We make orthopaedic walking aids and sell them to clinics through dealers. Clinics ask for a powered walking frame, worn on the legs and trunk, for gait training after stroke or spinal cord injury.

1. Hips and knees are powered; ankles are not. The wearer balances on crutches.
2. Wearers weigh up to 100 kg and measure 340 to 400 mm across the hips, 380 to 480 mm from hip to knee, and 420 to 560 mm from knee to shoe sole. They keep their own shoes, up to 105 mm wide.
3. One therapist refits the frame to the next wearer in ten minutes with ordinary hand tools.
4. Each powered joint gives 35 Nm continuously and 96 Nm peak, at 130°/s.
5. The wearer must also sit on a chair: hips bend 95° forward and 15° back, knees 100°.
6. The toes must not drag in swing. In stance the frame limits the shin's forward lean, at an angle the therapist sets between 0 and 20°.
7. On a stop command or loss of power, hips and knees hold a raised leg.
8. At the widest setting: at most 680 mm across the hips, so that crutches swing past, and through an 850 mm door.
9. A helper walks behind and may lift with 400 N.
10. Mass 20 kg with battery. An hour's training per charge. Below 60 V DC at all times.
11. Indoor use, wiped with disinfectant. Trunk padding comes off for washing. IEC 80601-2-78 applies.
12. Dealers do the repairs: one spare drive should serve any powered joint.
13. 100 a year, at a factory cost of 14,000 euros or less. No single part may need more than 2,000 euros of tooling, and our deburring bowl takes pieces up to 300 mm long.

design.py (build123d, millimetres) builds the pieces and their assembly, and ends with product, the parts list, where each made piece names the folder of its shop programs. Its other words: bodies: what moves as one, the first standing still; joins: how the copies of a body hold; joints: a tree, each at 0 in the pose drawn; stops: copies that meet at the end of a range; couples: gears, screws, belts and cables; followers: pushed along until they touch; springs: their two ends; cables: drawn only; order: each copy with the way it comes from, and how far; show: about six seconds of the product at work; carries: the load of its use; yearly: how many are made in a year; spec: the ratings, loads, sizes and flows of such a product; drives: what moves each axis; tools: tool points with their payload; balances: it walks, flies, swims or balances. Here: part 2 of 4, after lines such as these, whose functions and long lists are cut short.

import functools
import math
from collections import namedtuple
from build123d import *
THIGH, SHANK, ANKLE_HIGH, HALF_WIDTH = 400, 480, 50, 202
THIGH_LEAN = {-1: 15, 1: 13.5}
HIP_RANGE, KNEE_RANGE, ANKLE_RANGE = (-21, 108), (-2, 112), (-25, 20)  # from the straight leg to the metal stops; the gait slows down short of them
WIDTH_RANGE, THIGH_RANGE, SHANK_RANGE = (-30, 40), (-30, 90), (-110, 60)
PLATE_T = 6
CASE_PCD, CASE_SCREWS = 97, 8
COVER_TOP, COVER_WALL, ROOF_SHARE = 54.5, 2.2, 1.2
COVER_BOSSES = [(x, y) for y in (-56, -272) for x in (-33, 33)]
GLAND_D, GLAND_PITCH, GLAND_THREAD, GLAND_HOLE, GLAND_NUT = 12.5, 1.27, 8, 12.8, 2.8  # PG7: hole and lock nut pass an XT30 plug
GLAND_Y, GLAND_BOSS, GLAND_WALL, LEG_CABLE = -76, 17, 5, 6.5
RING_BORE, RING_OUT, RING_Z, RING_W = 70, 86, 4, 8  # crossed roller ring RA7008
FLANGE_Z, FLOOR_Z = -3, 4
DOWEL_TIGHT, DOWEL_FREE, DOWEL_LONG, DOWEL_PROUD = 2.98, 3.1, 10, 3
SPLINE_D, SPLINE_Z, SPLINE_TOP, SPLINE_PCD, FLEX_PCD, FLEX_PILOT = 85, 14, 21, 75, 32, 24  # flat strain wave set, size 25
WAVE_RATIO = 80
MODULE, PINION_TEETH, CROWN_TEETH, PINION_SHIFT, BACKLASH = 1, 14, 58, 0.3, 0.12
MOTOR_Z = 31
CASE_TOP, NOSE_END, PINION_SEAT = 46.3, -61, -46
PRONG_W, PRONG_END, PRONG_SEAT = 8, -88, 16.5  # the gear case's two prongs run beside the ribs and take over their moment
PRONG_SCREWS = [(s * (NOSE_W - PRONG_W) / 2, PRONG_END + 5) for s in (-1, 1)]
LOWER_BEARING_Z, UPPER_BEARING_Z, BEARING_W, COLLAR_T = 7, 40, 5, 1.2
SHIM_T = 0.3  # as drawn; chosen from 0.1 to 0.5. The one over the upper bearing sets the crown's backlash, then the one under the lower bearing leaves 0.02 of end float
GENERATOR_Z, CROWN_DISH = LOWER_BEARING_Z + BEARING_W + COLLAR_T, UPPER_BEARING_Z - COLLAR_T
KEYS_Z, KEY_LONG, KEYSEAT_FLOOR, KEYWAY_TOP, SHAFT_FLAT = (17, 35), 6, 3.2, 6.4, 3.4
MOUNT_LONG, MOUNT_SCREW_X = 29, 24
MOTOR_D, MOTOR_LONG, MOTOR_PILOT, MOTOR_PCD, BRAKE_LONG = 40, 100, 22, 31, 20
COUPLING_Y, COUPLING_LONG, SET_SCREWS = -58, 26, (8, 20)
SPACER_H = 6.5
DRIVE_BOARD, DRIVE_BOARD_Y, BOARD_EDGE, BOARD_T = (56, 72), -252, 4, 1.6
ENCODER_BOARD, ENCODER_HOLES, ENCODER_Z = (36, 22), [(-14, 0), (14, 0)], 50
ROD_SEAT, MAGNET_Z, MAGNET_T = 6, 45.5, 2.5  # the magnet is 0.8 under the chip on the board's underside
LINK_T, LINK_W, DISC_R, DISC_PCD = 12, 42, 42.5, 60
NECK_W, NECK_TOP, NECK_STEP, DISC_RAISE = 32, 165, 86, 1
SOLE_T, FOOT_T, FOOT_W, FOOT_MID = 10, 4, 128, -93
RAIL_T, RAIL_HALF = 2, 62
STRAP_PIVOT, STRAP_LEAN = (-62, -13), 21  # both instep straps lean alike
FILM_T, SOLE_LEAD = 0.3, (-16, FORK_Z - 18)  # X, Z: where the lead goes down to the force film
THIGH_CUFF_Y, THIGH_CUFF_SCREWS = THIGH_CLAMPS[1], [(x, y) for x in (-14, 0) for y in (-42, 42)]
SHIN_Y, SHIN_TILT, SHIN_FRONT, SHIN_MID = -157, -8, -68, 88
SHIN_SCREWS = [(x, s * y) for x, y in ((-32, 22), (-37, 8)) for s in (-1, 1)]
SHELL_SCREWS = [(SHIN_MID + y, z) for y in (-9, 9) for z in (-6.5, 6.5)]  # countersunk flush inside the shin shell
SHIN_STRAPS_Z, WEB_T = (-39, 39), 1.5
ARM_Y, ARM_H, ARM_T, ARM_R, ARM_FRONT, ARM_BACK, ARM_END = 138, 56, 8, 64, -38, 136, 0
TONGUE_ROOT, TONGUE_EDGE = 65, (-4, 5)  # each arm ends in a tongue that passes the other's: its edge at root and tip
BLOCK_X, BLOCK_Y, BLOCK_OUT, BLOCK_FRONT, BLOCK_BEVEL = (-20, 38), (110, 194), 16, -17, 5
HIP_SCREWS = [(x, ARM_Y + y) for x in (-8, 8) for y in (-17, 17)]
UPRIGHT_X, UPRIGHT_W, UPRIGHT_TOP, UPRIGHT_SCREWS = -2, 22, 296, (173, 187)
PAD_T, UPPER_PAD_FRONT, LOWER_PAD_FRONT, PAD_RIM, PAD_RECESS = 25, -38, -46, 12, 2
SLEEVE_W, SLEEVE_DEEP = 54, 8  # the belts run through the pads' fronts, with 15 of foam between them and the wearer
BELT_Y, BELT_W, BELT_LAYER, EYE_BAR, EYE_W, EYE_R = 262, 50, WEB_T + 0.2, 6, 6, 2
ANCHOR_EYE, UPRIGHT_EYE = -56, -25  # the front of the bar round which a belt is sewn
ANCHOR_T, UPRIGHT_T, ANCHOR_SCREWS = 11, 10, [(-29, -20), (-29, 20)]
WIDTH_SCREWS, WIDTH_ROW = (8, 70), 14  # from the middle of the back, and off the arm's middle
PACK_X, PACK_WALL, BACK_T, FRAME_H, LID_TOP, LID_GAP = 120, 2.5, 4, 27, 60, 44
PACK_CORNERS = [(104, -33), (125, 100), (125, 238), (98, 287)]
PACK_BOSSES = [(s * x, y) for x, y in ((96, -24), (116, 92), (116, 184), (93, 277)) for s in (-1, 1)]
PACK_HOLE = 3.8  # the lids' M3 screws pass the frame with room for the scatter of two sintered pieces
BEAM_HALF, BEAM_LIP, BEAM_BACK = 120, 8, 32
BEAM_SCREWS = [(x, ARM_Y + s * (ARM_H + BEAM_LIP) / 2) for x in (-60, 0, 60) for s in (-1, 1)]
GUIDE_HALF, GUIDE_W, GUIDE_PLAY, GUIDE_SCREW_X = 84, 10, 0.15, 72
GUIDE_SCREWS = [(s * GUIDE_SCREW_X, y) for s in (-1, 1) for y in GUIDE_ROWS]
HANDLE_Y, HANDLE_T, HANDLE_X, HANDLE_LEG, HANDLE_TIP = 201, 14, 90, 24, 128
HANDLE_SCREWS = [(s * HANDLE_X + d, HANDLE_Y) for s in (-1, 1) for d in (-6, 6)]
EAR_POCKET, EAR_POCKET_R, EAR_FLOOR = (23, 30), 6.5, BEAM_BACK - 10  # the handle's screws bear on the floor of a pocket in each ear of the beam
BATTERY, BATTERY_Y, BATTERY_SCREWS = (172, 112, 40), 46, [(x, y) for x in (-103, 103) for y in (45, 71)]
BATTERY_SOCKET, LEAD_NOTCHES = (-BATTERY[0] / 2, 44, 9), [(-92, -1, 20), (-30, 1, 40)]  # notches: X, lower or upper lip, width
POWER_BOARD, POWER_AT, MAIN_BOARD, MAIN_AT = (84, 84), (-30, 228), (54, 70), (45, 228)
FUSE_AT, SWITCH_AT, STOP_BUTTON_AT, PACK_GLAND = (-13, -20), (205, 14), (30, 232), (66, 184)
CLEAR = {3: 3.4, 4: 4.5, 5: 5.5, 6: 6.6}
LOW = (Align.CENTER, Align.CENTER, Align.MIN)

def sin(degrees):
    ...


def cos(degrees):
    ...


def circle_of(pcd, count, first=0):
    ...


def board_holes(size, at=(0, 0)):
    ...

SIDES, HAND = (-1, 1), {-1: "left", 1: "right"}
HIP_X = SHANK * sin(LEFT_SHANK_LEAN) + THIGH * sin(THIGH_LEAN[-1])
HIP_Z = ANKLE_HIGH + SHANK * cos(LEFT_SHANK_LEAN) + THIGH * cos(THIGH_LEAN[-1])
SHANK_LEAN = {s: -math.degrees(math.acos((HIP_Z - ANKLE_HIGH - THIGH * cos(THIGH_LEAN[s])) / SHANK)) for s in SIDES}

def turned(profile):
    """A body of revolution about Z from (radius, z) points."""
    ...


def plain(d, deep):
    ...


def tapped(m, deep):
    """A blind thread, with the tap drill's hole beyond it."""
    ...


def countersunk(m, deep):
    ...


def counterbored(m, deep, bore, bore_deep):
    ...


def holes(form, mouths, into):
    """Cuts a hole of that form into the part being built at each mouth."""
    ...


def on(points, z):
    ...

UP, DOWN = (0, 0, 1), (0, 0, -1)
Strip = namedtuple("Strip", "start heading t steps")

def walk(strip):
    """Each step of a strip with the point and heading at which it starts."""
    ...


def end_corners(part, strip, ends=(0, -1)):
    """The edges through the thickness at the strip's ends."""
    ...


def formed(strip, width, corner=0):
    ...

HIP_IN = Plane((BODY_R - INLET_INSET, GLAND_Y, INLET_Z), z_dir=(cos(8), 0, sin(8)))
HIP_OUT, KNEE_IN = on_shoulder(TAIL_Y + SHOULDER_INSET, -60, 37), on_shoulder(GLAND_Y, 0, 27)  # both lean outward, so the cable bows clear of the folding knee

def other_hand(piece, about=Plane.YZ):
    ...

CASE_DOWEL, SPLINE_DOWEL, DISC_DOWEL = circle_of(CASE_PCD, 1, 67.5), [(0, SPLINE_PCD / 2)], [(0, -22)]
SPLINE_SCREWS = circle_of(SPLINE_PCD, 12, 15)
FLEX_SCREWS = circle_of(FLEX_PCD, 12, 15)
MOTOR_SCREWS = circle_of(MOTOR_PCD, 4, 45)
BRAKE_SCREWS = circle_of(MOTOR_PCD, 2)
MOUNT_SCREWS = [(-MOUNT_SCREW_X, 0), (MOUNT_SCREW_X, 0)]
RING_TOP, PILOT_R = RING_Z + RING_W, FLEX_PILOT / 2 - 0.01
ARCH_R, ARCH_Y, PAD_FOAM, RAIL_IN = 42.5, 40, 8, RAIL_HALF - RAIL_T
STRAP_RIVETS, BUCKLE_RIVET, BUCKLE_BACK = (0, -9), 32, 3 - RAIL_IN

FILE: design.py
ARCH_FLAT = RAIL_IN - 4 - BUCKLE_BACK - 2 * ARCH_R
INSTEP_STRAP = Strip((RAIL_IN - 1, -16), 90, 2, [ARCH_Y + 16, (90, ARCH_R), ARCH_FLAT, (90, ARCH_R), 16])
INSTEP_PAD = Strip((RAIL_IN - 2 - PAD_FOAM / 2, ARCH_Y - 28), 90, PAD_FOAM, [28, (90, ARCH_R - PAD_FOAM), ARCH_FLAT, (90, ARCH_R - PAD_FOAM), 28])
STRAP_HOLES = [(STRAP_PIVOT[0] + d * sin(STRAP_LEAN), STRAP_PIVOT[1] + d * cos(STRAP_LEAN)) for d in STRAP_RIVETS]
LADDER = Strip((-RAIL_HALF - 1, -16), 90, 2, [134])


def make_instep_strap():
    with BuildPart() as part:
        add(formed(INSTEP_STRAP, 20, 6))
        holes(plain(4.1, 2), [(BUCKLE_BACK, BUCKLE_RIVET, 0), *[(RAIL_IN - 2, y, 0) for y in STRAP_RIVETS]], (1, 0, 0))
    return part.part


def make_instep_pad():
    return formed(INSTEP_PAD, 42, 20)


def make_ladder_strap():
    with BuildPart() as part:
        add(formed(LADDER, 18, 8))
        holes(plain(4.1, 2), [(-RAIL_HALF, y, 0) for y in STRAP_RIVETS], (-1, 0, 0))
        with Locations(*[(-RAIL_HALF - 1, 30 + 6 * k, 0) for k in range(13)]):  # the rungs that the buckle's pawl takes
            Box(2, 2.5, 9, mode=Mode.SUBTRACT)
    return part.part


def make_buckle():  # frame, lever and pawl as one
    with BuildPart() as part:
        with BuildSketch(Plane((-RAIL_HALF, 0, 0))) as side:
            Polygon((BUCKLE_BACK + RAIL_HALF, 24), (BUCKLE_BACK + RAIL_HALF, 52), (-5, 52), (-8, 62), (-11, 61), (-11, 40), (-6, 24), align=None)
            fillet(side.vertices(), 1.2)
        extrude(amount=12, both=True)
        with Locations((-RAIL_HALF - 1, 40, 0)):
            Box(2, 40, 18.2, mode=Mode.SUBTRACT)
        with Locations((-RAIL_HALF - 2, 48.2, 0)):  # its pawl, in a rung
            Box(1.2, 2, 8)
        holes(plain(4.1, 2), [(BUCKLE_BACK, BUCKLE_RIVET, 0)], (-1, 0, 0))
        holes(plain(9, 20), [(BUCKLE_BACK - 2, BUCKLE_RIVET, 0)], (-1, 0, 0))
    return part.part


# ================================================================ Cuffs: X rearward, Y toward the other leg, Z up
CUFF_R, CUFF_T, CUFF_FLAT, CUFF_HIGH, BAND_T, FLAP_T = 74, 4, {-1: 20, 1: 6}, 118, 5, 2  # an open shell in which thighs of 400 to 620 round seat
FRONT_TURN, FRONT_WING, REAR_TURN, REAR_WING, PAD_OVER = 12, 16, 60, 24, 10
BAR_W, BAR_T, BAR_SCREWS = 16, 2.5, range(-50, 51, 25)  # a bar clamps each strap to the shell over its width
BAND_TAIL, BAND_CLAMPED, FLAP_CLAMPED = 12, 3.5, 1.5  # the band's sealed end runs on past the bar; what is left of band and flap under it
BAND_R, BAND_FRONT, LAP_R, THIGH_PAD_RISE = 15, 46, 62, -22


def on_cuff(turn, out, wing):
    """A point that lies out from the shell's inner face: round its front (turn < 0) or rear bend, and wing further along the tangent."""
    way = math.copysign(1, turn)
    return way * (CUFF_FLAT[way] + wing * cos(turn)) + (CUFF_R + out) * sin(turn), CUFF_T + CUFF_R - (CUFF_R + out) * cos(turn) + way * wing * sin(turn)


def cuff_layer(out, t, over):
    inside = CUFF_R + out - t / 2
    return Strip(on_cuff(-FRONT_TURN, out, FRONT_WING + over), -FRONT_TURN, t, [FRONT_WING + over, (FRONT_TURN, inside), sum(CUFF_FLAT.values()), (REAR_TURN, inside), REAR_WING + over])


def cuff_straps():
    """The flap from the shell's back laps the band from its front by hook and loop: drawn in on the empty cuff, and by 90 round the largest thigh."""
    band = Strip(on_cuff(-FRONT_TURN, CUFF_T + BAND_T / 2, -BAND_TAIL), 180 - FRONT_TURN, BAND_T, [BAND_TAIL + FRONT_WING, (FRONT_TURN - 90, BAND_R), BAND_FRONT, (-90, LAP_R)])
    corner, back = list(walk(band))[-1][1], on_cuff(REAR_TURN, CUFF_T + FLAP_T / 2, REAR_WING + PAD_OVER)
    r = (corner.Y + (BAND_T + FLAP_T) / 2 - back[1]) / (1 + cos(REAR_TURN))
    lap = back[0] - r * sin(REAR_TURN) - corner.X
    flap = Strip(on_cuff(REAR_TURN, CUFF_T + FLAP_T / 2, 0), REAR_TURN, FLAP_T, [REAR_WING + PAD_OVER, (180 - REAR_TURN, r - FLAP_T / 2), lap, (90, LAP_R + BAND_T), BAND_FRONT - 4])
    return band._replace(steps=[*band.steps, lap, (-90, r - FLAP_T / 2 - BAND_T - 2), 10]), flap


THIGH_SHELL, THIGH_PAD = cuff_layer(CUFF_T / 2, CUFF_T, 0), cuff_layer(-PAD_FOAM / 2, PAD_FOAM, PAD_OVER)
THIGH_BAND, THIGH_FLAP = cuff_straps()
BAND_BAR, FLAP_BAR = on_cuff(-FRONT_TURN, CUFF_T + BAND_CLAMPED + BAR_T, FRONT_WING - BAR_W / 2), on_cuff(REAR_TURN, CUFF_T + FLAP_CLAMPED + BAR_T, REAR_WING - BAR_W / 2)
BAND_SCREWS, FLAP_SCREWS = ([(*bar, z) for z in BAR_SCREWS] for bar in (BAND_BAR, FLAP_BAR))
BAND_INWARD, FLAP_INWARD = (sin(FRONT_TURN), cos(FRONT_TURN), 0), (-sin(REAR_TURN), cos(REAR_TURN), 0)


def make_thigh_shell():
    with BuildPart() as part:
        add(formed(THIGH_SHELL, CUFF_HIGH, 5))
        holes(plain(CLEAR[5], CUFF_T), [(x, 0, z) for x, z in THIGH_CUFF_SCREWS], (0, 1, 0))
        holes(plain(9, CUFF_T), [(0, 0, 0)], (0, 1, 0))  # the key reaches the clamp screw here
        holes(plain(4, 12), BAND_SCREWS, BAND_INWARD)
        holes(plain(4, 12), FLAP_SCREWS, FLAP_INWARD)
    return part.part


def make_strap_bar():
    with BuildPart() as part:
        with BuildSketch():
            RectangleRounded(CUFF_HIGH, BAR_W, 5)
            with Locations(*[(x, 0) for x in BAR_SCREWS]):
                Circle(CLEAR[4] / 2, mode=Mode.SUBTRACT)
        extrude(amount=BAR_T)
    return part.part


def make_thigh_band():
    with BuildPart() as part:
        add(formed(THIGH_BAND, 134, 8))
        holes(plain(4.1, 12), BAND_SCREWS, BAND_INWARD)
    return part.part


def make_thigh_flap():
    with BuildPart() as part:
        add(formed(THIGH_FLAP, CUFF_HIGH, 4))
        holes(plain(4.1, 12), FLAP_SCREWS, FLAP_INWARD)
    return part.part


def make_thigh_pad():  # it covers the screws and stands over every edge of the shell
    with BuildPart() as part:
        add(formed(THIGH_PAD, 172, 18))
        holes(plain(11, PAD_FOAM), [(x, CUFF_T, z - THIGH_PAD_RISE) for x, z in [(0, 0), *THIGH_CUFF_SCREWS]], (0, 1, 0))  # room for screw heads
    return part.part


SHELL_T, SHELL_R, SHELL_FLAT, SHELL_TURN, SHIN_FOAM = 2.5, 29.5, 28, 70, 10


def round_shin(front, t, wing):
    """A layer of thickness t whose outer face lies front ahead of the shin shell's."""
    inside = SHELL_R + SHELL_T + front - t
    r = inside + t / 2
    x = SHIN_FRONT - front + t / 2 + r * (1 - cos(SHELL_TURN)) + wing * sin(SHELL_TURN)
    y = SHIN_MID + SHELL_FLAT / 2 + r * sin(SHELL_TURN) + wing * cos(SHELL_TURN)
    return Strip((x, y), -90 - SHELL_TURN, t, [wing, (SHELL_TURN, inside), SHELL_FLAT, (SHELL_TURN, inside), wing])


def shin_loop():
    """The strap: over the shell, round the calf, and onto its own tail, where hook and loop closes it."""
    front = round_shin(WEB_T, WEB_T, 34)
    calf = (front.start[1] - SHIN_MID) / sin(SHELL_TURN) - WEB_T / 2 + (WEB_T + 0.7) / (1 - cos(2 * SHELL_TURN))
    tail_turn, tail_r, tail_end = 130, calf - WEB_T - 1, 4
    _, start, heading = list(walk(Strip(front.start, front.heading + 180, WEB_T, [(-tail_turn, tail_r), tail_end])))[-1]
    return Strip((start.X, start.Y), heading + 180, WEB_T, [tail_end, (tail_turn, tail_r), *front.steps, (360 - 2 * SHELL_TURN, calf), 30])


SHIN_SHELL, SHIN_PAD, SHIN_STRAP = round_shin(0, SHELL_T, 16), round_shin(-SHELL_T, SHIN_FOAM, 32), shin_loop()
SHIN_ARM_T, SHIN_ARM_R, SHIN_ARM_TURN, SHIN_ARM_ROOT, SHIN_ARM_W, SHIN_ARM_TIP = 10, 15, 80, (-25.5, 20.5), 58, 22
SHIN_ARM_SLANT = (SHIN_ARM_ROOT[0] - SHIN_ARM_ROOT[1] - SHIN_FRONT - SHIN_ARM_R) / cos(SHIN_ARM_TURN)
SHIN_ARM = Strip((SHIN_ARM_ROOT[0], SHIN_ARM_T / 2), 180, SHIN_ARM_T, [SHIN_ARM_ROOT[1], (-SHIN_ARM_TURN, SHIN_ARM_R), SHIN_ARM_SLANT, (SHIN_ARM_TURN - 90, SHIN_ARM_R), 40])


def make_shin_arm():
    _, at, heading = list(walk(SHIN_ARM))[2]
    slant = Plane(at, x_dir=(cos(heading), sin(heading), 0), z_dir=(sin(heading), -cos(heading), 0))
    with BuildPart() as part:
        add(formed(SHIN_ARM, SHIN_ARM_W))
        with BuildSketch(slant):
            for s in (-1, 1):
                Polygon(*[(2, s * SHIN_ARM_W / 2), (SHIN_ARM_SLANT - 2, s * SHIN_ARM_TIP / 2), (120, s * SHIN_ARM_TIP / 2), (120, s * SHIN_ARM_W), (2, s * SHIN_ARM_W)][::s], align=None)
        extrude(amount=25, both=True, mode=Mode.SUBTRACT)
        with BuildSketch(slant) as window:
            Polygon((10.5, -12.5), (33, 0), (10.5, 12.5), align=None)
            fillet(window.vertices(), 3)
        extrude(amount=SHIN_ARM_T, both=True, mode=Mode.SUBTRACT)
        fillet(end_corners(part, SHIN_ARM), 4)
        holes(plain(CLEAR[5], SHIN_ARM_T), [(x, 0, z) for x, z in SHIN_SCREWS], (0, 1, 0))
        holes(plain(3, SHIN_ARM_T), [(SHIN_FRONT, y, z) for y, z in SHELL_SCREWS], (-1, 0, 0))
    return part.part


def make_shin_shell():
    with BuildPart() as part:
        add(formed(SHIN_SHELL, 118, 12))
        for s in SIDES:  # slots between the straps
            with BuildSketch(Plane((SHIN_FRONT + SHELL_T + SHELL_R, SHIN_MID + s * SHELL_FLAT / 2, 0), x_dir=UP, z_dir=(-cos(30), s * sin(30), 0))):
                SlotOverall(28, 3)
            extrude(amount=2 * SHELL_R, mode=Mode.SUBTRACT)
        holes(countersunk(3, SHELL_T), [(SHIN_FRONT + SHELL_T, y, z) for y, z in SHELL_SCREWS], (-1, 0, 0))
    return part.part


def make_shin_pad():
    return formed(SHIN_PAD, 156, 18)


def make_shin_strap():
    return formed(SHIN_STRAP, 34, 3)


# ================================================================ Pelvis
ARM_IN = HALF_WIDTH - LINK_T - ARM_T
PELVIC_ARM = Strip((ARM_FRONT, LINK_T + ARM_T / 2), 0, ARM_T, [ARM_BACK - ARM_R - ARM_FRONT, (90, ARM_R), ARM_IN - ARM_R - ARM_END])


def make_pelvic_arm():  # X rearward, Y toward the other side, Z up on the left and down on the right
    root, tip = HALF_WIDTH - TONGUE_ROOT, HALF_WIDTH - ARM_END
    with BuildPart() as part:
        add(formed(PELVIC_ARM, ARM_H, 4))
        with BuildSketch(Plane.YZ.offset(ARM_BACK)) as notch:
            Polygon((root, -ARM_H), (tip, -ARM_H), (tip, TONGUE_EDGE[1]), (root, TONGUE_EDGE[0]), align=None)
            fillet(notch.vertices().sort_by_distance((root, TONGUE_EDGE[0]))[0], 10)
        extrude(amount=ARM_T, mode=Mode.SUBTRACT)
        for corner in ((tip, TONGUE_EDGE[1]), (root, -ARM_H / 2)):
            fillet(part.edges().filter_by(Axis.X).sort_by_distance((ARM_BACK + ARM_T / 2, *corner))[0], 3)
        holes(countersunk(6, ARM_T), [(x, LINK_T + ARM_T, y - ARM_Y) for x, y in HIP_SCREWS], (0, -1, 0))
        holes(plain(5, ARM_T), [(x, LINK_T, z) for x, z in ANCHOR_SCREWS], (0, 1, 0))
        holes(plain(6, ARM_T), [(ARM_BACK, HALF_WIDTH - x, WIDTH_ROW) for x in WIDTH_SCREWS], (1, 0, 0))
    return part.part


ARM_TOP = ARM_Y + ARM_H / 2


@functools.cache
def make_clamp_block_left():
    with BuildPart() as part:
        with BuildSketch(Plane.XY.offset(BLOCK_OUT)) as outline:
            Polygon((BLOCK_FRONT, BLOCK_Y[0]), (BLOCK_X[1], BLOCK_Y[0]), (BLOCK_X[1], BLOCK_Y[1]), (BLOCK_FRONT, BLOCK_Y[1]), align=None)
            fillet(outline.vertices().sort_by_distance((BLOCK_X[1], BLOCK_Y[1]))[0], 12)
            fillet([v for v in outline.vertices() if v.X < 0 or v.Y < ARM_Y], 3)
        extrude(amount=-BLOCK_OUT - LINK_T - ARM_T)
        fillet(part.edges().group_by(Axis.Z)[-1], 2)
        with BuildSketch(Plane.XZ):  # a bevel down its front edge
            Polygon((BLOCK_FRONT - 1, BLOCK_OUT - BLOCK_BEVEL - 1), (BLOCK_FRONT + BLOCK_BEVEL + 1, BLOCK_OUT + 1), (BLOCK_FRONT - 1, BLOCK_OUT + 1), align=None)
        extrude(amount=-BLOCK_Y[1] - 1, mode=Mode.SUBTRACT)
        with BuildSketch(Plane((BLOCK_X[0], BLOCK_Y[0], 2))):  # a step runs down its front
            RectangleRounded(20, BLOCK_Y[1] - BLOCK_Y[0], 3, align=Align.MIN)
        extrude(amount=-2 - LINK_T - ARM_T)
        with Locations((0, ARM_TOP, -LINK_T)):  # its shoulder sits on the pelvic arm
            Box(100, 100, 20, align=(Align.CENTER, Align.MAX, Align.MAX), mode=Mode.SUBTRACT)
        with BuildSketch(Plane.XY.offset(-1)):  # seat of the hip bracket's neck
            with Locations((0, NECK_TOP + 0.5)):
                RectangleRounded(NECK_W + 0.1, 100, 4.5, align=(Align.CENTER, Align.MAX))
        extrude(amount=-LINK_T, mode=Mode.SUBTRACT)
        with Locations((UPRIGHT_X, ARM_TOP, -LINK_T + 2)):  # seat of the upright
            Box(UPRIGHT_W + 0.1, 80, 20, align=(Align.CENTER, Align.CENTER, Align.MAX), mode=Mode.SUBTRACT)
        holes(tapped(6, 12.6), on(HIP_SCREWS, -1), UP)
        holes(tapped(5, 12), [(UPRIGHT_X, y, -LINK_T + 2) for y in UPRIGHT_SCREWS], UP)
    return part.part


def make_clamp_block_right():
    return other_hand(make_clamp_block_left())


def make_upright():  # Z from its middle: it serves either side
    front, rear, rail_y = UPRIGHT_X - UPRIGHT_W / 2, UPRIGHT_X + UPRIGHT_W / 2, BLOCK_Y[1] + 4
    with BuildPart() as part:
        with BuildSketch() as outline:
            Polygon((front, ARM_TOP), (rear, ARM_TOP), (rear, UPRIGHT_TOP), (UPRIGHT_EYE, UPRIGHT_TOP), (UPRIGHT_EYE, rail_y), (front, rail_y), align=None)
            fillet(outline.vertices(), 3)
            for y, long in ((BELT_Y, BELT_W + EYE_W), (rail_y + 18, 24)):  # the belt's eye, and a window under it
                with Locations((UPRIGHT_EYE + EYE_BAR + EYE_W / 2, y)):
                    SlotOverall(long, EYE_W, rotation=90, mode=Mode.SUBTRACT)
        extrude(amount=UPRIGHT_T / 2, both=True)
        fillet(part.edges().filter_by(Axis.Z, reverse=True), EYE_R)
        for s in SIDES:
            with BuildSketch(Plane((UPRIGHT_X, (BLOCK_Y[1] + UPRIGHT_TOP) / 2, s * UPRIGHT_T / 2))):  # flute
                SlotOverall(UPRIGHT_TOP - BLOCK_Y[1] - 12, 9, rotation=90)
            extrude(amount=-s, mode=Mode.SUBTRACT)
            holes(countersunk(5, UPRIGHT_T), [(UPRIGHT_X, y, s * UPRIGHT_T / 2) for y in UPRIGHT_SCREWS], (0, 0, -s))
    return part.part


def make_belt_anchor():
    with BuildPart() as part:
        with BuildSketch():
            with Locations((ANCHOR_EYE, 0)):
                RectangleRounded(BLOCK_X[0] - 1 - ANCHOR_EYE, 68, 6, align=(Align.MIN, Align.CENTER))
            with Locations((ANCHOR_EYE + EYE_BAR + EYE_W / 2, 0)):  # eye for a 50 mm belt, ahead of the pelvic arm's end
                SlotOverall(BELT_W + EYE_W, EYE_W, rotation=90, mode=Mode.SUBTRACT)
        extrude(amount=ANCHOR_T)
        fillet(part.edges().filter_by(Axis.Z, reverse=True), EYE_R)
        holes(counterbored(5, ANCHOR_T, 9.5, 6.5), on(ANCHOR_SCREWS, ANCHOR_T), DOWN)
    return part.part


# Hook and loop belt give 820 or more together: they lap by 200 round a trunk of 385 x 300. On the empty frame the loop belt's end lies folded in the pad's sleeve
BELT_SLANT, BELT_SEWN, BELT_REACH, BELT_FOLD = 50, 75, 305, 235


def belt_strip(eye, pad_front, outer, thick, loop):
    """Webbing that goes round an eye's bar and is box-stitched back onto itself. X rearward, Y toward the other side; the bar begins at Y = outer."""
    def slanting(aside, inside):
        """A layer's way from the bar into the pad's sleeve: the straight between its two bends, and how far it gets across."""
        radii = EYE_R + inside + WEB_T
        long = (aside - radii * (1 - cos(BELT_SLANT))) / sin(BELT_SLANT)
        return long, radii * sin(BELT_SLANT) + long * cos(BELT_SLANT)

    bar, sleeve, half = eye + EYE_BAR / 2, pad_front + PAD_RECESS + SLEEVE_DEEP / 2, (EYE_BAR + WEB_T) / 2
    way, off = math.copysign(1, sleeve - bar), abs(sleeve - bar) - (BELT_LAYER + 3 * WEB_T) / 2
    (first, across), (second, second_across) = slanting(off + half, EYE_R), slanting(off + BELT_LAYER - half, EYE_R + BELT_LAYER)
    tail, reach, side, slant = BELT_SEWN - second, BELT_REACH - outer - thick - across, thick - 2 * EYE_R, way * BELT_SLANT
    steps = [tail if loop else reach, (-slant, EYE_R), first, (slant, EYE_R), side, (90 * way, EYE_R), EYE_BAR - 2 * EYE_R, (90 * way, EYE_R), side + across - second_across,
             (-slant, EYE_R), second, (slant, EYE_R + BELT_LAYER), reach if loop else tail]
    return Strip((bar + way * off, outer + thick - EYE_R + across + steps[0]), -90, WEB_T, steps + [(-180 * way, WEB_T), BELT_FOLD] * loop)


HOOK_BELT, LOOP_BELT = (belt_strip(ANCHOR_EYE, LOWER_PAD_FRONT, LINK_T - ANCHOR_T, ANCHOR_T, loop) for loop in (False, True))
UPPER_HOOK_BELT, UPPER_LOOP_BELT = (belt_strip(UPRIGHT_EYE, UPPER_PAD_FRONT, LINK_T + ARM_T - UPRIGHT_T, UPRIGHT_T, loop) for loop in (False, True))


def make_hook_belt():
    return formed(HOOK_BELT, BELT_W, 3)


def make_loop_belt():
    return formed(LOOP_BELT, BELT_W, 3)


def make_upper_hook_belt():
    return formed(UPPER_HOOK_BELT, BELT_W, 3)


def make_upper_loop_belt():
    return formed(UPPER_LOOP_BELT, BELT_W, 3)


PAD_SEAM = 188
UPPER_PANEL, LOWER_PANEL = [(140, PAD_SEAM), (152, 240), (176, 312)], [(147, 84), (147, PAD_SEAM)]


def panel_outline(corners, inset=0):
    """From the corners of its right half."""
    with BuildSketch() as outline:
        Polygon(*corners, *[(-x, y) for x, y in corners[::-1]], align=None)
        fillet([v for v in outline.vertices() if abs(v.Y - PAD_SEAM) > 1], 30)
        fillet([v for v in outline.vertices() if abs(v.Y - PAD_SEAM) < 1], 19)
        if inset:
            offset(amount=-inset)
    return outline.sketch


def trunk_panel(corners, belt_y):
    """A cushion of cloth-faced foam with a bound rim, and a channel across its front for the belts."""
    with BuildPart() as part:
        extrude(panel_outline(corners), amount=PAD_T, dir=UP)
        fillet(part.edges().group_by(Axis.Z)[-1], 6)
        extrude(Pos(0, 0, PAD_T) * panel_outline(corners, PAD_RIM), amount=PAD_RECESS, dir=DOWN, mode=Mode.SUBTRACT)
        with Locations((0, belt_y, PAD_T - PAD_RECESS - SLEEVE_DEEP)):
            Box(2 * HALF_WIDTH, SLEEVE_W, PAD_T, align=LOW, mode=Mode.SUBTRACT)
    return part.part


def pad_flap(corners, belt_y):
    """Closes the channel to a sleeve. Bonded along its top, hook and loop along its foot: it lifts to close the belts, to centre the pad or to take it off for washing."""
    with BuildPart() as part:
        with BuildSketch():
            add(panel_outline(corners, 3))
            with Locations((0, belt_y)):
                Rectangle(2 * HALF_WIDTH, SLEEVE_W - 1, mode=Mode.INTERSECT)
            add(panel_outline(corners, PAD_RIM + 0.5))
        extrude(amount=WEB_T)
    return part.part


def make_upper_trunk_pad():
    return trunk_panel(UPPER_PANEL, BELT_Y)


def make_lower_trunk_pad():
    return trunk_panel(LOWER_PANEL, ARM_Y)


def make_upper_pad_flap():
    return pad_flap(UPPER_PANEL, BELT_Y)


def make_lower_pad_flap():
    return pad_flap(LOWER_PANEL, ARM_Y)


# ================================================================ Backpack
def pack_outline(inset=0):
    with BuildSketch() as outline:
        Polygon(*PACK_CORNERS, *[(-x, y) for x, y in PACK_CORNERS[::-1]], align=None)
        if inset:
            offset(amount=-inset, kind=Kind.INTERSECTION)
        fillet(outline.vertices(), max(12 - inset, 6))
    return outline.sketch


def make_back_plate():  # closed behind the boards, so that no live part lies bare with the cushion off
    with BuildPart() as part:
        extrude(pack_outline(PACK_WALL + 0.6), amount=BACK_T)
        with BuildSketch():
            with Locations((-42, 42), (42, 42)):
                RectangleRounded(64, 84, 10)
            with Locations((-55, ARM_Y), (55, ARM_Y)):
                RectangleRounded(90, 28, 10)
            with Locations((-HANDLE_X, HANDLE_Y), (HANDLE_X, HANDLE_Y)):
                SlotOverall(24, 12)
        extrude(amount=BACK_T, mode=Mode.SUBTRACT)
        holes(countersunk(4, BACK_T), on(BEAM_SCREWS + GUIDE_SCREWS, 0), UP)
        holes(countersunk(3, BACK_T), on(PACK_BOSSES, 0), UP)
        holes(plain(4, BACK_T), on(BATTERY_SCREWS, 0), UP)
        holes(plain(3, BACK_T), on(board_holes(POWER_BOARD, POWER_AT) + board_holes(MAIN_BOARD, MAIN_AT), 0), UP)
    return part.part


BEAM_FLOOR = ARM_BACK + ARM_T - PACK_X


def make_cross_beam():  # a channel in which both pelvic arms slide
    inner, outer = (x + far for x, far in zip(WIDTH_SCREWS, WIDTH_RANGE))
    with BuildPart() as part:
        with BuildSketch(Plane.XY.offset(BACK_T)) as outline:
            with Locations((0, ARM_Y)):
                Rectangle(2 * BEAM_HALF, ARM_H + 2 * BEAM_LIP)
            with Locations((-HANDLE_X, HANDLE_Y + 9), (HANDLE_X, HANDLE_Y + 9)):  # ears for the handle
                Rectangle(HANDLE_LEG + 4, 50, align=(Align.CENTER, Align.MAX))
            fillet([v for v in outline.vertices() if abs(v.X) < BEAM_HALF - 1], 6.5)
        extrude(amount=BEAM_BACK - BACK_T)
        with Locations((0, ARM_Y, 0)):
            Box(3 * BEAM_HALF, ARM_H + 0.6, BEAM_FLOOR, align=LOW, mode=Mode.SUBTRACT)
        for x, lip, wide in LEAD_NOTCHES:  # the battery's leads pass in front of the arms
            with Locations((x, ARM_Y + lip * (ARM_H + BEAM_LIP) / 2, BACK_T)):
                Box(wide, 2 * BEAM_LIP, 10, align=LOW, mode=Mode.SUBTRACT)
        with BuildSketch():
            with Locations(*[(s * (inner + outer) / 2, ARM_Y - s * WIDTH_ROW) for s in SIDES]):
                SlotOverall(outer - inner + 6, CLEAR[6])
        extrude(amount=BEAM_BACK, mode=Mode.SUBTRACT)
        with BuildSketch():
            with Locations(*[(s * HANDLE_X, HANDLE_Y + EAR_POCKET_R) for s in SIDES]):
                RectangleRounded(*EAR_POCKET, EAR_POCKET_R, align=(Align.CENTER, Align.MAX))
        extrude(amount=EAR_FLOOR, mode=Mode.SUBTRACT)
        holes(plain(CLEAR[5], BEAM_BACK), on(HANDLE_SCREWS, BACK_T), UP)
        holes(tapped(4, 10), on(BEAM_SCREWS, BACK_T), UP)
    return part.part


def make_guide_strip():  # closes the channel in front of the pelvic arms
    high = ARM_BACK - PACK_X - BACK_T - GUIDE_PLAY
    with BuildPart() as part:
        with BuildSketch(Plane.XZ) as side:
            Rectangle(2 * GUIDE_HALF, high, align=(Align.CENTER, Align.MIN))
            chamfer(side.vertices().group_by(Axis.Y)[-1], 1)
            with Locations((LEAD_NOTCHES[1][0], 0)):  # way for the battery's leads
                RectangleRounded(20, 14, 4.5, mode=Mode.SUBTRACT)
        extrude(amount=GUIDE_W / 2, both=True)
        holes(plain(4, high), [(s * GUIDE_SCREW_X, 0, 0) for s in SIDES], UP)
    return part.part


def make_pack_frame():
    side = PACK_CORNERS[1][0]
    inside = pack_outline(PACK_WALL)
    with BuildPart() as part:
        extrude(pack_outline(), amount=FRAME_H)
        extrude(inside, amount=BACK_T, mode=Mode.SUBTRACT)
        with BuildSketch():
            add(inside)
            with Locations(*PACK_BOSSES):
                Circle(7.5, mode=Mode.SUBTRACT)
            with Locations(*[(x, BATTERY_Y - BATTERY[1] / 2 - 0.2) for x in (-50, 0, 50)]):  # ribs under the battery
                Rectangle(3, 30, align=(Align.CENTER, Align.MAX), mode=Mode.SUBTRACT)
        extrude(amount=FRAME_H, mode=Mode.SUBTRACT)
        holes(plain(PACK_HOLE, FRAME_H), on(PACK_BOSSES, 0), UP)
        with BuildSketch(Plane.YZ):
            with Locations((ARM_Y, 3)):  # way for the pelvic arms
                Rectangle(ARM_H + 2, FRAME_H, align=(Align.CENTER, Align.MIN))
            with Locations(*[(y, 15) for y in (14, 20, 26, 32, 38, 44, 221, 226, 231)]):
                SlotOverall(12, 2.4, rotation=90)
        extrude(amount=side + 1, both=True, mode=Mode.SUBTRACT)
        with Locations((-side, *SWITCH_AT)):
            Box(10, 19.5, 13.2, mode=Mode.SUBTRACT)
        holes(plain(8.5, 5), [(side, *SWITCH_AT)], (-1, 0, 0))  # charge socket
    return part.part


def lid_shell(low, high):
    """The part of the pack's red back between two heights, closed toward the cross beam."""
    rows = [(FRAME_H, 0), (50, 2), (54, 6), (LID_TOP, 40)]
    with BuildPart() as room:
        loft([Pos(0, 0, z - (PACK_WALL if k else 0)) * pack_outline(inset + PACK_WALL).face() for k, (z, inset) in enumerate(rows)], ruled=True)
        with Locations(*on(PACK_BOSSES, 0)):
            Cylinder(7.5, LID_TOP, align=LOW, mode=Mode.SUBTRACT)
        with Locations((0, (low + high) / 2)):
            Box(300, high - low - 2 * PACK_WALL, 200, mode=Mode.INTERSECT)
    with BuildPart() as part:
        loft([Pos(0, 0, z) * pack_outline(inset).face() for z, inset in rows], ruled=True)
        with Locations((0, (low + high) / 2)):
            Box(300, high - low, 200, mode=Mode.INTERSECT)
        add(room.part, mode=Mode.SUBTRACT)
        with Locations((0, ARM_Y)):
            Box(2 * BEAM_HALF + 2, ARM_H, BEAM_BACK + 0.6, align=LOW, mode=Mode.SUBTRACT)
        holes(plain(4, 12), [(x, y, FRAME_H) for x, y in PACK_BOSSES if low < y < high], UP)
    return part.part


def make_battery_lid():
    return lid_shell(-50, ARM_Y - LID_GAP / 2)


def make_board_lid():
    with BuildPart() as part:
        add(lid_shell(ARM_Y + LID_GAP / 2, 300))
        with BuildSketch(Plane.XY.offset(45)):
            with Locations((-HANDLE_X, HANDLE_Y), (HANDLE_X, HANDLE_Y)):
                RectangleRounded(HANDLE_LEG + 1.6, HANDLE_T + 1.6, 2)
            with Locations(STOP_BUTTON_AT):
                Circle(8.25)
            with Locations(PACK_GLAND, (-PACK_GLAND[0], PACK_GLAND[1])):
                Circle(GLAND_HOLE / 2)
        extrude(amount=20, mode=Mode.SUBTRACT)
    return part.part


CUSHION_T = 8
TAPE, TAPE_T, TAPE_AT = (20, 80), 2.5, [(s * x, y) for s in (-1, 1) for x, y in ((86, 42), (45, 228))]  # hook and loop, clear of the back plate's windows and screws


def make_back_cushion():
    with BuildPart() as part:
        with BuildSketch():
            add(pack_outline(1))
            with Locations(*PACK_BOSSES):  # the screws of the lids and the handle come out through it
                Circle(3.75, mode=Mode.SUBTRACT)
            with Locations((-HANDLE_X, HANDLE_Y), (HANDLE_X, HANDLE_Y)):
                SlotOverall(22, 10, mode=Mode.SUBTRACT)
        extrude(amount=CUSHION_T)
        with BuildSketch(Plane.XY.offset(CUSHION_T)):  # room for the tape
            with Locations(*TAPE_AT):
                Rectangle(TAPE[0] + 1, TAPE[1] + 1)
        extrude(amount=-TAPE_T, mode=Mode.SUBTRACT)
    return part.part

def make_handle():  # Y rearward from the cross beam
    out, long = HANDLE_X + HANDLE_LEG / 2, HANDLE_TIP - BEAM_BACK
    with BuildPart() as part:
        with BuildSketch():
            RectangleRounded(2 * out, 2 * long, 26)
            RectangleRounded(2 * (out - HANDLE_LEG), 2 * (long - 20), 12, mode=Mode.SUBTRACT)
        extrude(amount=HANDLE_T / 2, both=True)
        fillet(part.edges().filter_by(Axis.Z, reverse=True), 4)
        split(bisect_by=Plane.XZ, keep=Keep.BOTTOM)
        holes(tapped(5, 12), [(x, 0, 0) for x, _ in HANDLE_SCREWS], (0, 1, 0))
    return part.part


BATTERY_STRAP_Y, BATTERY_PLAY = 58, 2
STRAP_SIDE = BATTERY[2] + BATTERY_PLAY - 6
BATTERY_STRAP = Strip((-111, 1), 0, 2, [19, (90, 2), STRAP_SIDE, (-90, 2), BATTERY[0] + 2 * BATTERY_PLAY - 4, (-90, 2), STRAP_SIDE, (90, 2), 19])
BATTERY_PAD = Strip((-BATTERY[0] / 2 - 1.5, 12), 90, 3, [BATTERY[2] - 16, (-90, 4), BATTERY[0] - 8, (-90, 4), BATTERY[2] - 16])


def make_battery_strap():
    with BuildPart() as part:
        add(formed(BATTERY_STRAP, 42, 3))
        holes(plain(CLEAR[4], BATTERY_STRAP.t), [(x, 0, y - BATTERY_STRAP_Y) for x, y in BATTERY_SCREWS], (0, 1, 0))
    return part.part


def make_battery_pad():  # the strap squeezes it by a third
    return formed(BATTERY_PAD, 38)


# ================================================================ Bought parts
def with_socket(profile, top, across, deep):
    with BuildPart() as part:
        add(turned(profile))
        with BuildSketch(Plane.XY.offset(top)):
            RegularPolygon(across / 2, 6, major_radius=False)
        extrude(amount=-deep, mode=Mode.SUBTRACT)
    return part.part


def cap_screw(m, long):
    r, key = {3: (2.75, 2.5), 4: (3.5, 3), 5: (4.25, 4), 6: (5, 5)}[m]
    return with_socket([(0, -long), (m / 2, -long), (m / 2, 0), (r, 0), (r, m), (0, m)], m, key, 0.55 * m)


def flat_screw(m, long):
    return with_socket([(0, -long), (m / 2, -long), (m / 2, -0.62 * m), (1.12 * m, 0), (0, 0)], 0, {3: 2, 4: 2.5, 5: 3, 6: 4}[m], 0.44 * m)


def button_screw(m, long):
    return with_socket([(0, -long), (m / 2, -long), (m / 2, 0), (0.95 * m, 0), (0.87 * m, 0.22 * m), (0.42 * m, 0.55 * m), (0, 0.55 * m)], 0.55 * m, {3: 2, 4: 2.5, 5: 3}[m], 0.33 * m)


def set_screw(m, long):
    edge = min(0.12 * m, 0.6)
    return with_socket([(0, -long), (m / 2 - edge, -long), (m / 2, edge - long), (m / 2, 0), (0, 0)], 0, m / 2, 0.39 * m)


def rivet(grip):
    with BuildPart() as part:
        with BuildSketch(Plane.XZ):
            with BuildLine():
                Polyline((3.5, 0), (2, 0), (2, -grip), (3.5, -grip))
                TangentArc((0, -grip - 2.4), (3.5, -grip), tangent=(1, 0))
                TangentArc((0, 2.4), (3.5, 0), tangent=(1, 0))
                Line((0, 2.4), (0, -grip - 2.4))
            make_face()
        revolve(axis=Axis.Z)
    return part.part


def roller_ring(seat_d, gap):
    """One ring of the crossed roller bearing; the rollers are drawn with the inner one."""
    r, middle = (RING_BORE + RING_OUT) / 4 + gap, RING_Z + RING_W / 2
    return turned([(seat_d / 2, RING_Z), (r, RING_Z), (r, middle - 2), (r + 2, middle), (r, middle + 2), (r, RING_TOP), (seat_d / 2, RING_TOP)])


def make_pin_clip():
    with BuildPart() as part:
        with BuildSketch():
            Circle(8)
            Circle(4, mode=Mode.SUBTRACT)
            Rectangle(10, 6.8, align=(Align.MIN, Align.CENTER), mode=Mode.SUBTRACT)
        extrude(amount=1)
    return part.part


def make_flexspline():
    with BuildPart() as part:
        add(turned([(FLEX_PILOT / 2, FLOOR_Z + 0.3), (FLEX_PILOT / 2 + 0.3, FLOOR_Z), (20, FLOOR_Z), (20, 6.4), (31, 6.4), (31, SPLINE_TOP), (30.4, SPLINE_TOP), (30.4, 7), (FLEX_PILOT / 2, 7)]))
        holes(plain(CLEAR[4], 3), on(FLEX_SCREWS, FLOOR_Z), UP)
    return part.part


def make_circular_spline():
    r = SPLINE_D / 2 - 0.01
    with BuildPart() as part:
        add(turned([(31.2, SPLINE_Z + 0.5), (31.7, SPLINE_Z), (r, SPLINE_Z), (r, SPLINE_TOP - 0.5), (r - 0.5, SPLINE_TOP), (31.2, SPLINE_TOP)]))
        holes(plain(DOWEL_TIGHT, 7), on(SPLINE_DOWEL, SPLINE_Z), UP)
        holes(counterbored(3, 7, 6, 3.2), on(SPLINE_SCREWS, SPLINE_Z), UP)
    return part.part


def make_wave_generator():
    with BuildPart() as part:
        add(turned([(5, GENERATOR_Z), (9, GENERATOR_Z), (9, 14.7), (29.8, 14.7), (30.3, 15.2), (30.3, SPLINE_TOP), (5.3, SPLINE_TOP), (5, SPLINE_TOP - 0.3)]))
        with Locations((KEYWAY_TOP / 2, 0, 12)):
            Box(KEYWAY_TOP, 3, 10, align=LOW, mode=Mode.SUBTRACT)
    return part.part


def make_motor_stator():
    with BuildPart() as part:
        add(turned([(4.03, -2), (MOTOR_PILOT / 2 - 0.02, -2), (MOTOR_PILOT / 2 - 0.02, 0), (MOTOR_D / 2, 0), (MOTOR_D / 2, MOTOR_LONG), (4.03, MOTOR_LONG),
                    (4.03, 80.1), (10.5, 80.1), (10.5, 9.9), (4.03, 9.9)]))
        holes(plain(3, 6), on(MOTOR_SCREWS, 0), UP)
        holes(plain(3, 6), on(BRAKE_SCREWS, MOTOR_LONG), DOWN)
    return part.part


def make_motor_rotor():
    with BuildPart() as part:
        add(turned([(0, -18), (4, -18), (4, 10), (10, 10), (10, 80), (4, 80), (4, MOTOR_LONG + 14), (0, MOTOR_LONG + 14)]))
        with Locations((SHAFT_FLAT + 1, 0, -18), (SHAFT_FLAT + 1, 0, MOTOR_LONG + 2)):
            Box(2, 8, 12, align=LOW, mode=Mode.SUBTRACT)
    return part.part


def make_brake_body():
    with BuildPart() as part:
        add(turned([(7, 0), (MOTOR_D / 2, 0), (MOTOR_D / 2, BRAKE_LONG), (7, BRAKE_LONG), (7, 6.1), (13, 6.1), (13, 2.9), (7, 2.9)]))
        holes(plain(CLEAR[3], BRAKE_LONG), on(BRAKE_SCREWS, 0), UP)
        with Locations(Plane((0, MOTOR_D / 2, BRAKE_LONG / 2), z_dir=(0, 1, 0))):  # release screw: a 2 mm key reaches it through a vent
            add(with_socket([(0, -1), (3.5, -1), (3.5, 3), (0, 3)], 3, 2, 2))
    return part.part


def make_brake_disc():
    with BuildPart() as part:
        add(turned([(4, 3), (12.5, 3), (12.5, 6), (6.5, 6), (6.5, 12), (4, 12)]))
        with Locations((4, 0, 3)):
            Box(1.2, 5, 9, align=LOW)
    return part.part


def make_cable_gland():  # body, collet and cap nut as one, drawn tight on the jacket
    r, grip = GLAND_D / 2, LEG_CABLE / 2 - 0.3
    with BuildPart() as part:
        add(turned([(4, -GLAND_THREAD), (r, -GLAND_THREAD), (r, 12), (4.5, 15), (grip, 15), (grip, 7), (4, 6)]))
        for z, high in ((0, 2.5), (5, 6)):
            with BuildSketch(Plane.XY.offset(z)):
                RegularPolygon(7, 6, major_radius=False)
                Circle(5, mode=Mode.SUBTRACT)
            extrude(amount=high)
    return part.part


def make_sole_sensor():  # X forward, Z up: a force spot under the heel and one under the ball, with a tail to the lead
    heel, ball, tail = (-35, 0), (80, 0), (-SOLE_LEAD[0], SOLE_LEAD[1] - FOOT_MID)
    with BuildPart() as part:
        with BuildSketch():
            with Locations(heel, ball):
                Circle(9)
            for a, b in ((heel, ball), ((tail[0], 0), tail)):
                SlotCenterPoint((Vector(a) + Vector(b)) / 2, b, 7)
        extrude(amount=FILM_T / 2, both=True)
    return part.part


def make_battery():
    with BuildPart() as part:
        Box(*BATTERY, align=LOW)
        fillet(part.edges().filter_by(Axis.Y), 4)
        with Locations(BATTERY_SOCKET):
            Box(14, 13, 6, mode=Mode.SUBTRACT)
    return part.part


def make_battery_plug():
    with BuildPart() as part:
        with Locations(BATTERY_SOCKET):
            Box(14, 13.04, 6.04)
            Box(13, 15.6, 8.2, align=(Align.MAX, Align.CENTER, Align.CENTER))
    return part.part


def make_antenna():
    with BuildPart() as part:
        Box(40, 0.4, 10, align=(Align.CENTER, Align.MAX, Align.CENTER))
    return part.part


def make_cushion_tape():  # hook and loop half as one, closed
    with BuildPart() as part:
        Box(*TAPE, TAPE_T, align=LOW)
    return part.part


def make_power_switch():  # its collar stands over the rocker, so that a knock doesn't reach it
    with BuildPart() as part:
        Box(21, 15, 5.5, align=LOW)
        with Locations((0, 0, 2)):
            Box(18.6, 12.6, 4, align=LOW, mode=Mode.SUBTRACT)
        with BuildSketch(Plane.XZ):  # its catches, behind the wall
            Polygon((-10.15, -PACK_WALL - 0.1), (-9.5, -7), (9.5, -7), (10.15, -PACK_WALL - 0.1), align=None)
        extrude(amount=2.5, both=True)
        with Locations((0, 0, -11)):
            Box(19, 12.7, 11, align=LOW)
        with Locations((0, 0, -17.1)):
            Box(7.8, 4.8, 6.1, align=LOW)
        with BuildSketch(Plane.XZ):
            Polygon((-8.3, 2), (8.3, 2), (8.3, 5.1), (-8.3, 3), align=None)
        extrude(amount=5, both=True)
    return part.part


def make_stop_button():
    return turned([(0, -24), (7, -24), (7, -12), (8, -12), (8, 0), (11, 0), (11, 6), (7, 6), (7, 11), (15, 11), (15, 16), (11, 19), (0, 20)])


def panel_nut(bore, across, thick):
    with BuildPart() as part:
        with BuildSketch():
            RegularPolygon(across / 2, 6, major_radius=False)
            Circle(bore / 2, mode=Mode.SUBTRACT)
        extrude(amount=thick)
    return part.part


# ================================================================ Where everything stands
def leg_frame(s, origin, lean):
    return Pos(origin) * Rot(0, lean, 0) * Rot(0, 0, 90 + 90 * s) * Rot(90, 0, 0)


PELVIS = {s: leg_frame(s, (HIP_X, s * HALF_WIDTH, HIP_Z), 0) for s in SIDES}
HIP_DRIVE = {s: leg_frame(s, PELVIS[s].position, THIGH_LEAN[s]) for s in SIDES}
KNEE_DISC = {s: HIP_DRIVE[s] * Pos(0, -THIGH, 0) for s in SIDES}
KNEE_DRIVE = {s: leg_frame(s, KNEE_DISC[s].position, SHANK_LEAN[s]) for s in SIDES}
FOOT = {s: leg_frame(s, (KNEE_DRIVE[s] * Pos(0, -SHANK, 0)).position, 0) for s in SIDES}
PACK = Plane((HIP_X + PACK_X, 0, HIP_Z), x_dir=(0, 1, 0), z_dir=(1, 0, 0)).location

PLACES, BODIES, STEPS = {}, {"back frame": []}, {}


def handed(spot, s, own="X"):
    """A place on the left side, or its mirror image on the right; own is the piece's axis that the mirror turns round."""
    if s < 0:
        return spot
    plane = Plane(spot)
    origin, x, z = (Vector(-v.X, v.Y, v.Z) for v in (plane.origin, plane.x_dir, plane.z_dir))
    return Plane(origin, x_dir=-x if own == "X" else x, z_dir=-z if own == "Z" else z).location


def facing(points, way):
    """Places whose Z points that way: for a screw, toward its head."""
    return [Plane(p, z_dir=way).location for p in points]


def point(frame, s, x=0, y=0, z=0):
    return [round(v, 4) for v in (frame * Pos(-s * x, y, z)).position]


def direction(frame, s, way):
    return [round(v, 6) for v in (frame * Pos(-s * way[0], way[1], way[2])).position - frame.position]


class Station:
    """One group of the assembly: places copies in a frame, gives them their body, and lists the steps in which they go in."""

    def __init__(self, group, frame, s, body):
        self.steps, self.frame, self.s, self.body = STEPS.setdefault(group, []), frame, s, body

    def place(self, piece, spots=(Location(),), body=None, own="X"):
        names = []
        for spot in spots:
            PLACES.setdefault(piece, []).append(self.frame * handed(spot, self.s, own))
            names.append(f"{piece}-{len(PLACES[piece])}")
        BODIES.setdefault(body or self.body, []).extend(names)
        return names

    def step(self, names, way, travel=70, **more):
        self.steps.append({"put": names, **({"from": direction(self.frame, self.s, way), "travel": travel} if way else {}), **more})

    def put(self, piece, way=None, spots=(Location(),), body=None, own="X", travel=70, **more):
        names = self.place(piece, spots, body, own)
        self.step(names, way, travel, **more)
        return names[0] if len(names) == 1 else names

    def screws(self, piece, points, way, body=None, travel=45):
        return self.put(piece, way, facing(points, way), body, travel=travel)

    def unit(self, parts, way, spot=Location(), travel=70):
        names = [self.place(piece, [spot], body)[0] for piece, body in parts]
        self.step(names, way, travel)
        return names

    def take(self, group, way, travel=90):
        self.steps.append({"group": group, "steps": STEPS[group]})
        self.step(["@" + group], way, travel)


JOINS, JOINTS, COUPLES, FOLLOWERS, STOPS, DRIVES, SPRINGS, CABLES, TOOLS = [], [], [], [], [], [], [], [], []
ALONG_LIMB = Rot(90, 0, 0)  # Z down the limb, Y outward
LEVEL = Rot(-90, 0, 0)  # Z up the limb, Y inward
FOOTWARD, HEADWARD, FORWARD, REARWARD = (0, -1, 0), (0, 1, 0), (-1, 0, 0), (1, 0, 0)
RATED_NM, PEAK_NM, JOINT_SPEED = 43, 96, 150  # 331:1 at 65 %: 0.2 and 0.45 N m from the motor, at 8290 rpm; the peak is the reducer's limit


def join(how, first, *others):
    JOINS.extend([first, other, how] for other in others)


def joint(name, kind, parent, child, frame, s, axis, at=(0, 0, 0), **more):
    turn = -s if kind == "hinge" else 1
    JOINTS.append({"name": name, "type": kind, "on": parent, "moves": child, "at": point(frame, s, *at), "axis": [turn * v for v in direction(frame, s, axis)], **more})


def cable(d, s, *runs, finish="black rubber"):
    """Runs of (body, frame, points); a point is x, y, z and the way the cable heads there."""
    CABLES.append({"d": d, "finish": finish, "through": [[body, point(frame, s, *p[:3]), direction(frame, s, tuple(Vector(p[3:]).normalized()))] for body, frame, points in runs for p in points]})


def on_motor_axis(y):
    return Pos(0, y, MOTOR_Z) * ALONG_LIMB


def dowel(at, host, spots, face, way):
    """A dowel pressed into the host's face at that height, standing proud toward way."""
    low = face - DOWEL_PROUD if way == DOWN else face + DOWEL_PROUD - DOWEL_LONG
    join("press", host, at.put("Dowel", way, [Pos(-at.s * x, y, low) for x, y in spots], travel=30))


def drive_module(s, knee):
    """One drive, built up but for its cover."""
    name = f"{HAND[s]} {'knee' if knee else 'hip'}"
    frame, out_frame = (KNEE_DRIVE[s], KNEE_DISC[s]) if knee else (HIP_DRIVE[s], PELVIS[s])
    body, shaft_body, rotor_body, out_body = f"{name} drive", f"{name} cross shaft", f"{name} rotor", f"{HAND[s]} {'thigh' if knee else 'pelvis'}"
    motor_y = NOSE_END - MOUNT_LONG

    at = Station(f"{name} crown", frame, s, shaft_body)
    shaft = at.put("Cross shaft")
    at.put("Key", (-s, 0, 0), [Pos(0, 0, z) for z in KEYS_Z], travel=15)
    crown = at.put("Crown wheel", UP)
    at.put("Thrust collar", UP, facing([(0, 0, UPPER_BEARING_Z)], DOWN))
    upper = at.unit([("Shaft bearing inner", shaft_body), ("Shaft bearing outer", body)], UP, Pos(0, 0, UPPER_BEARING_Z))

    at = Station(f"{name} spline", frame, s, body)
    dowel(at, at.put("Circular spline"), SPLINE_DOWEL, SPLINE_TOP, UP)

    at = Station(f"{name} output", out_frame, s, out_body)
    flange = at.put("Output flange")
    flexspline = at.put("Flexspline", UP)
    at.screws("Flexspline screw", on(FLEX_SCREWS, 7), UP)
    dowel(at, flange, DISC_DOWEL, FLANGE_Z, DOWN)
    roller = at.unit([("Crossed roller inner", out_body), ("Crossed roller outer", body)], DOWN)
    join("press", flange, roller[0])

    at = Station(f"{name} pinion set", frame, s, rotor_body)
    flat_out = Rot(0, 0, 90 if s < 0 else -90)
    pinion = at.put("Pinion", spots=[on_motor_axis(0) * flat_out])
    pair = [at.unit([("Pinion bearing inner", rotor_body), ("Pinion bearing outer", body)], FOOTWARD, on_motor_axis(PINION_SEAT - 6 * k)) for k in (0, 1)]
    join("press", pinion, pair[0][0], pair[1][0])
    at.put("Coupling", FOOTWARD, [on_motor_axis(COUPLING_Y) * flat_out])

    at = Station(f"{name} motor set", frame, s, body)
    motor = at.unit([("Motor stator", body), ("Motor rotor", rotor_body)], None, on_motor_axis(motor_y) * flat_out)
    at.put("Motor mount", HEADWARD, [on_motor_axis(NOSE_END)])
    at.screws("Motor screw", [(x, motor_y + 5, MOTOR_Z + z) for x, z in MOTOR_SCREWS], HEADWARD)
    at.unit([("Brake body", body), ("Brake disc", rotor_body)], FOOTWARD, on_motor_axis(motor_y - MOTOR_LONG) * flat_out)
    at.screws("Brake screw", [(0, motor_y - MOTOR_LONG - BRAKE_LONG, MOTOR_Z + z) for z, _ in BRAKE_SCREWS], FOOTWARD)

    at = Station(f"{name} module", frame, s, body)
    case = at.put("Gear case")
    dowel(at, case, CASE_DOWEL, PLATE_T, DOWN)
    at.put("Shim", DOWN, [Pos(0, 0, UPPER_BEARING_Z + BEARING_W)])
    at.take(f"{name} crown", DOWN)
    at.take(f"{name} spline", DOWN)
    at.screws("Spline screw", on(SPLINE_SCREWS, SPLINE_Z + 3.2), DOWN)
    generator = at.put("Wave generator", DOWN, body=shaft_body)
    at.put("Thrust collar", DOWN, [Pos(0, 0, GENERATOR_Z - COLLAR_T)], shaft_body)
    lower = at.unit([("Shaft bearing inner", shaft_body), ("Shaft bearing outer", out_body)], DOWN, Pos(0, 0, LOWER_BEARING_Z))
    join("press", shaft, upper[0], lower[0])  # by their inner rings; the outer rings slide into their seats
    at.put("Shim", DOWN, [Pos(0, 0, LOWER_BEARING_Z - SHIM_T)], out_body)
    at.put("Spacer ring", DOWN, [Pos(0, 0, RING_TOP)])
    at.take(f"{name} output", DOWN)
    plate = at.put("Base plate", DOWN)
    at.screws("Case screw", on(circle_of(CASE_PCD, CASE_SCREWS), 4), DOWN)
    nut = at.put("Shank nut" if knee else "Thigh nut", UP, body=f"{HAND[s]} {'shank' if knee else 'thigh'}")
    at.take(f"{name} pinion set", FOOTWARD)
    at.take(f"{name} motor set", FOOTWARD, 260)
    at.screws("Mount screw", [(x, NOSE_END - 8, MOTOR_Z) for x, _ in MOUNT_SCREWS], FOOTWARD)
    at.screws("Mount screw", on(PRONG_SCREWS, PRONG_SEAT), UP)
    at.screws("Set screw", [(0, COUPLING_Y - z, MOTOR_Z + SHAFT_FLAT + 5) for z in SET_SCREWS], UP, rotor_body)
    join("glue", at.put("Encoder rod", UP, body=out_body), at.put("Encoder magnet", UP, [Pos(0, 0, MAGNET_Z)], out_body))
    at.put("Encoder board", UP, [Pos(0, 0, ENCODER_Z)])
    at.screws("Encoder screw", on(ENCODER_HOLES, ENCODER_Z + BOARD_T), UP)
    mount_board(at, "Drive board", DRIVE_BOARD, (0, DRIVE_BOARD_Y), PLATE_T)

    bent = THIGH_LEAN[s] - SHANK_LEAN[s] * knee
    swing = [round(a - bent, 3) for a in (KNEE_RANGE if knee else HIP_RANGE)]
    joint(name, "hinge", out_body, body, frame, s, UP if knee else DOWN, range=swing)
    joint(shaft_body, "hinge", body, shaft_body, frame, s, UP)
    joint(rotor_body, "hinge", body, rotor_body, frame, s, FOOTWARD, (0, NOSE_END, MOTOR_Z))
    COUPLES.append({"follows": shaft_body, "drive": name, "ratio": WAVE_RATIO if knee else -WAVE_RATIO, "between": [generator, flexspline], "unit": True})
    COUPLES.append({"follows": rotor_body, "drive": shaft_body, "ratio": -CROWN_TEETH / PINION_TEETH, "between": [pinion, crown]})
    DRIVES.append({"joint": name, "by": motor, "rated": RATED_NM, "peak": PEAK_NM, "speed": JOINT_SPEED, "brake": True})
    STOPS.extend({"joint": name, "at": a, "between": [plate, f"{'Thigh link' if knee else 'Hip bracket'} {HAND[s]}-1"]} for a in swing)
    module_wiring(s, knee, body, frame)
    return plate, nut


def gland(at, mouth, wall):
    at.put("Cable gland", tuple(mouth.z_dir), [mouth.location])
    at.put("Gland nut", tuple(-mouth.z_dir), [mouth.offset(-wall - GLAND_NUT).location], travel=12)


def close_module(s, knee):
    """The cover goes on once the leg hangs on the pelvis, and its cables are clamped in their glands and plugged in."""
    name, frame = f"{HAND[s]} {'knee' if knee else 'hip'}", KNEE_DRIVE[s] if knee else HIP_DRIVE[s]
    at = Station(f"{name} cover", frame, s, f"{name} drive")
    cover = at.put(f"{'Shank' if knee else 'Thigh'} cover {HAND[s]}")
    join("press", cover, *at.screws("Insert", on(COVER_BOSSES, PLATE_T), DOWN))  # knurled and set hot
    join("glue", cover, at.put("Joint cap", UP, [Pos(0, 0, COVER_TOP)]))
    for mouth in (KNEE_IN,) if knee else (HIP_IN, HIP_OUT):
        gland(at, mouth, GLAND_WALL)
    at = Station("all", frame, s, f"{name} drive")
    at.take(f"{name} cover", UP)
    at.screws("Cover screw", on(COVER_BOSSES, 0), DOWN)


def mount_board(at, piece, size, middle, floor):
    screws = board_holes(size, middle)
    at.put("Board spacer", UP, facing(on(screws, floor), UP))
    at.put(piece, UP, [Pos(*middle, floor + SPACER_H)])
    at.screws("Board screw", on(screws, floor + SPACER_H + BOARD_T), UP)


def slide(name, parent, child, frame, s, axis, travel, holds_by, stops, at, **more):
    joint(name, "slide", parent, child, frame, s, axis, at, range=list(travel), holds_by=holds_by, **more)
    STOPS.extend({"joint": name, "at": end, "between": pair} for end, pair in zip(travel, stops))
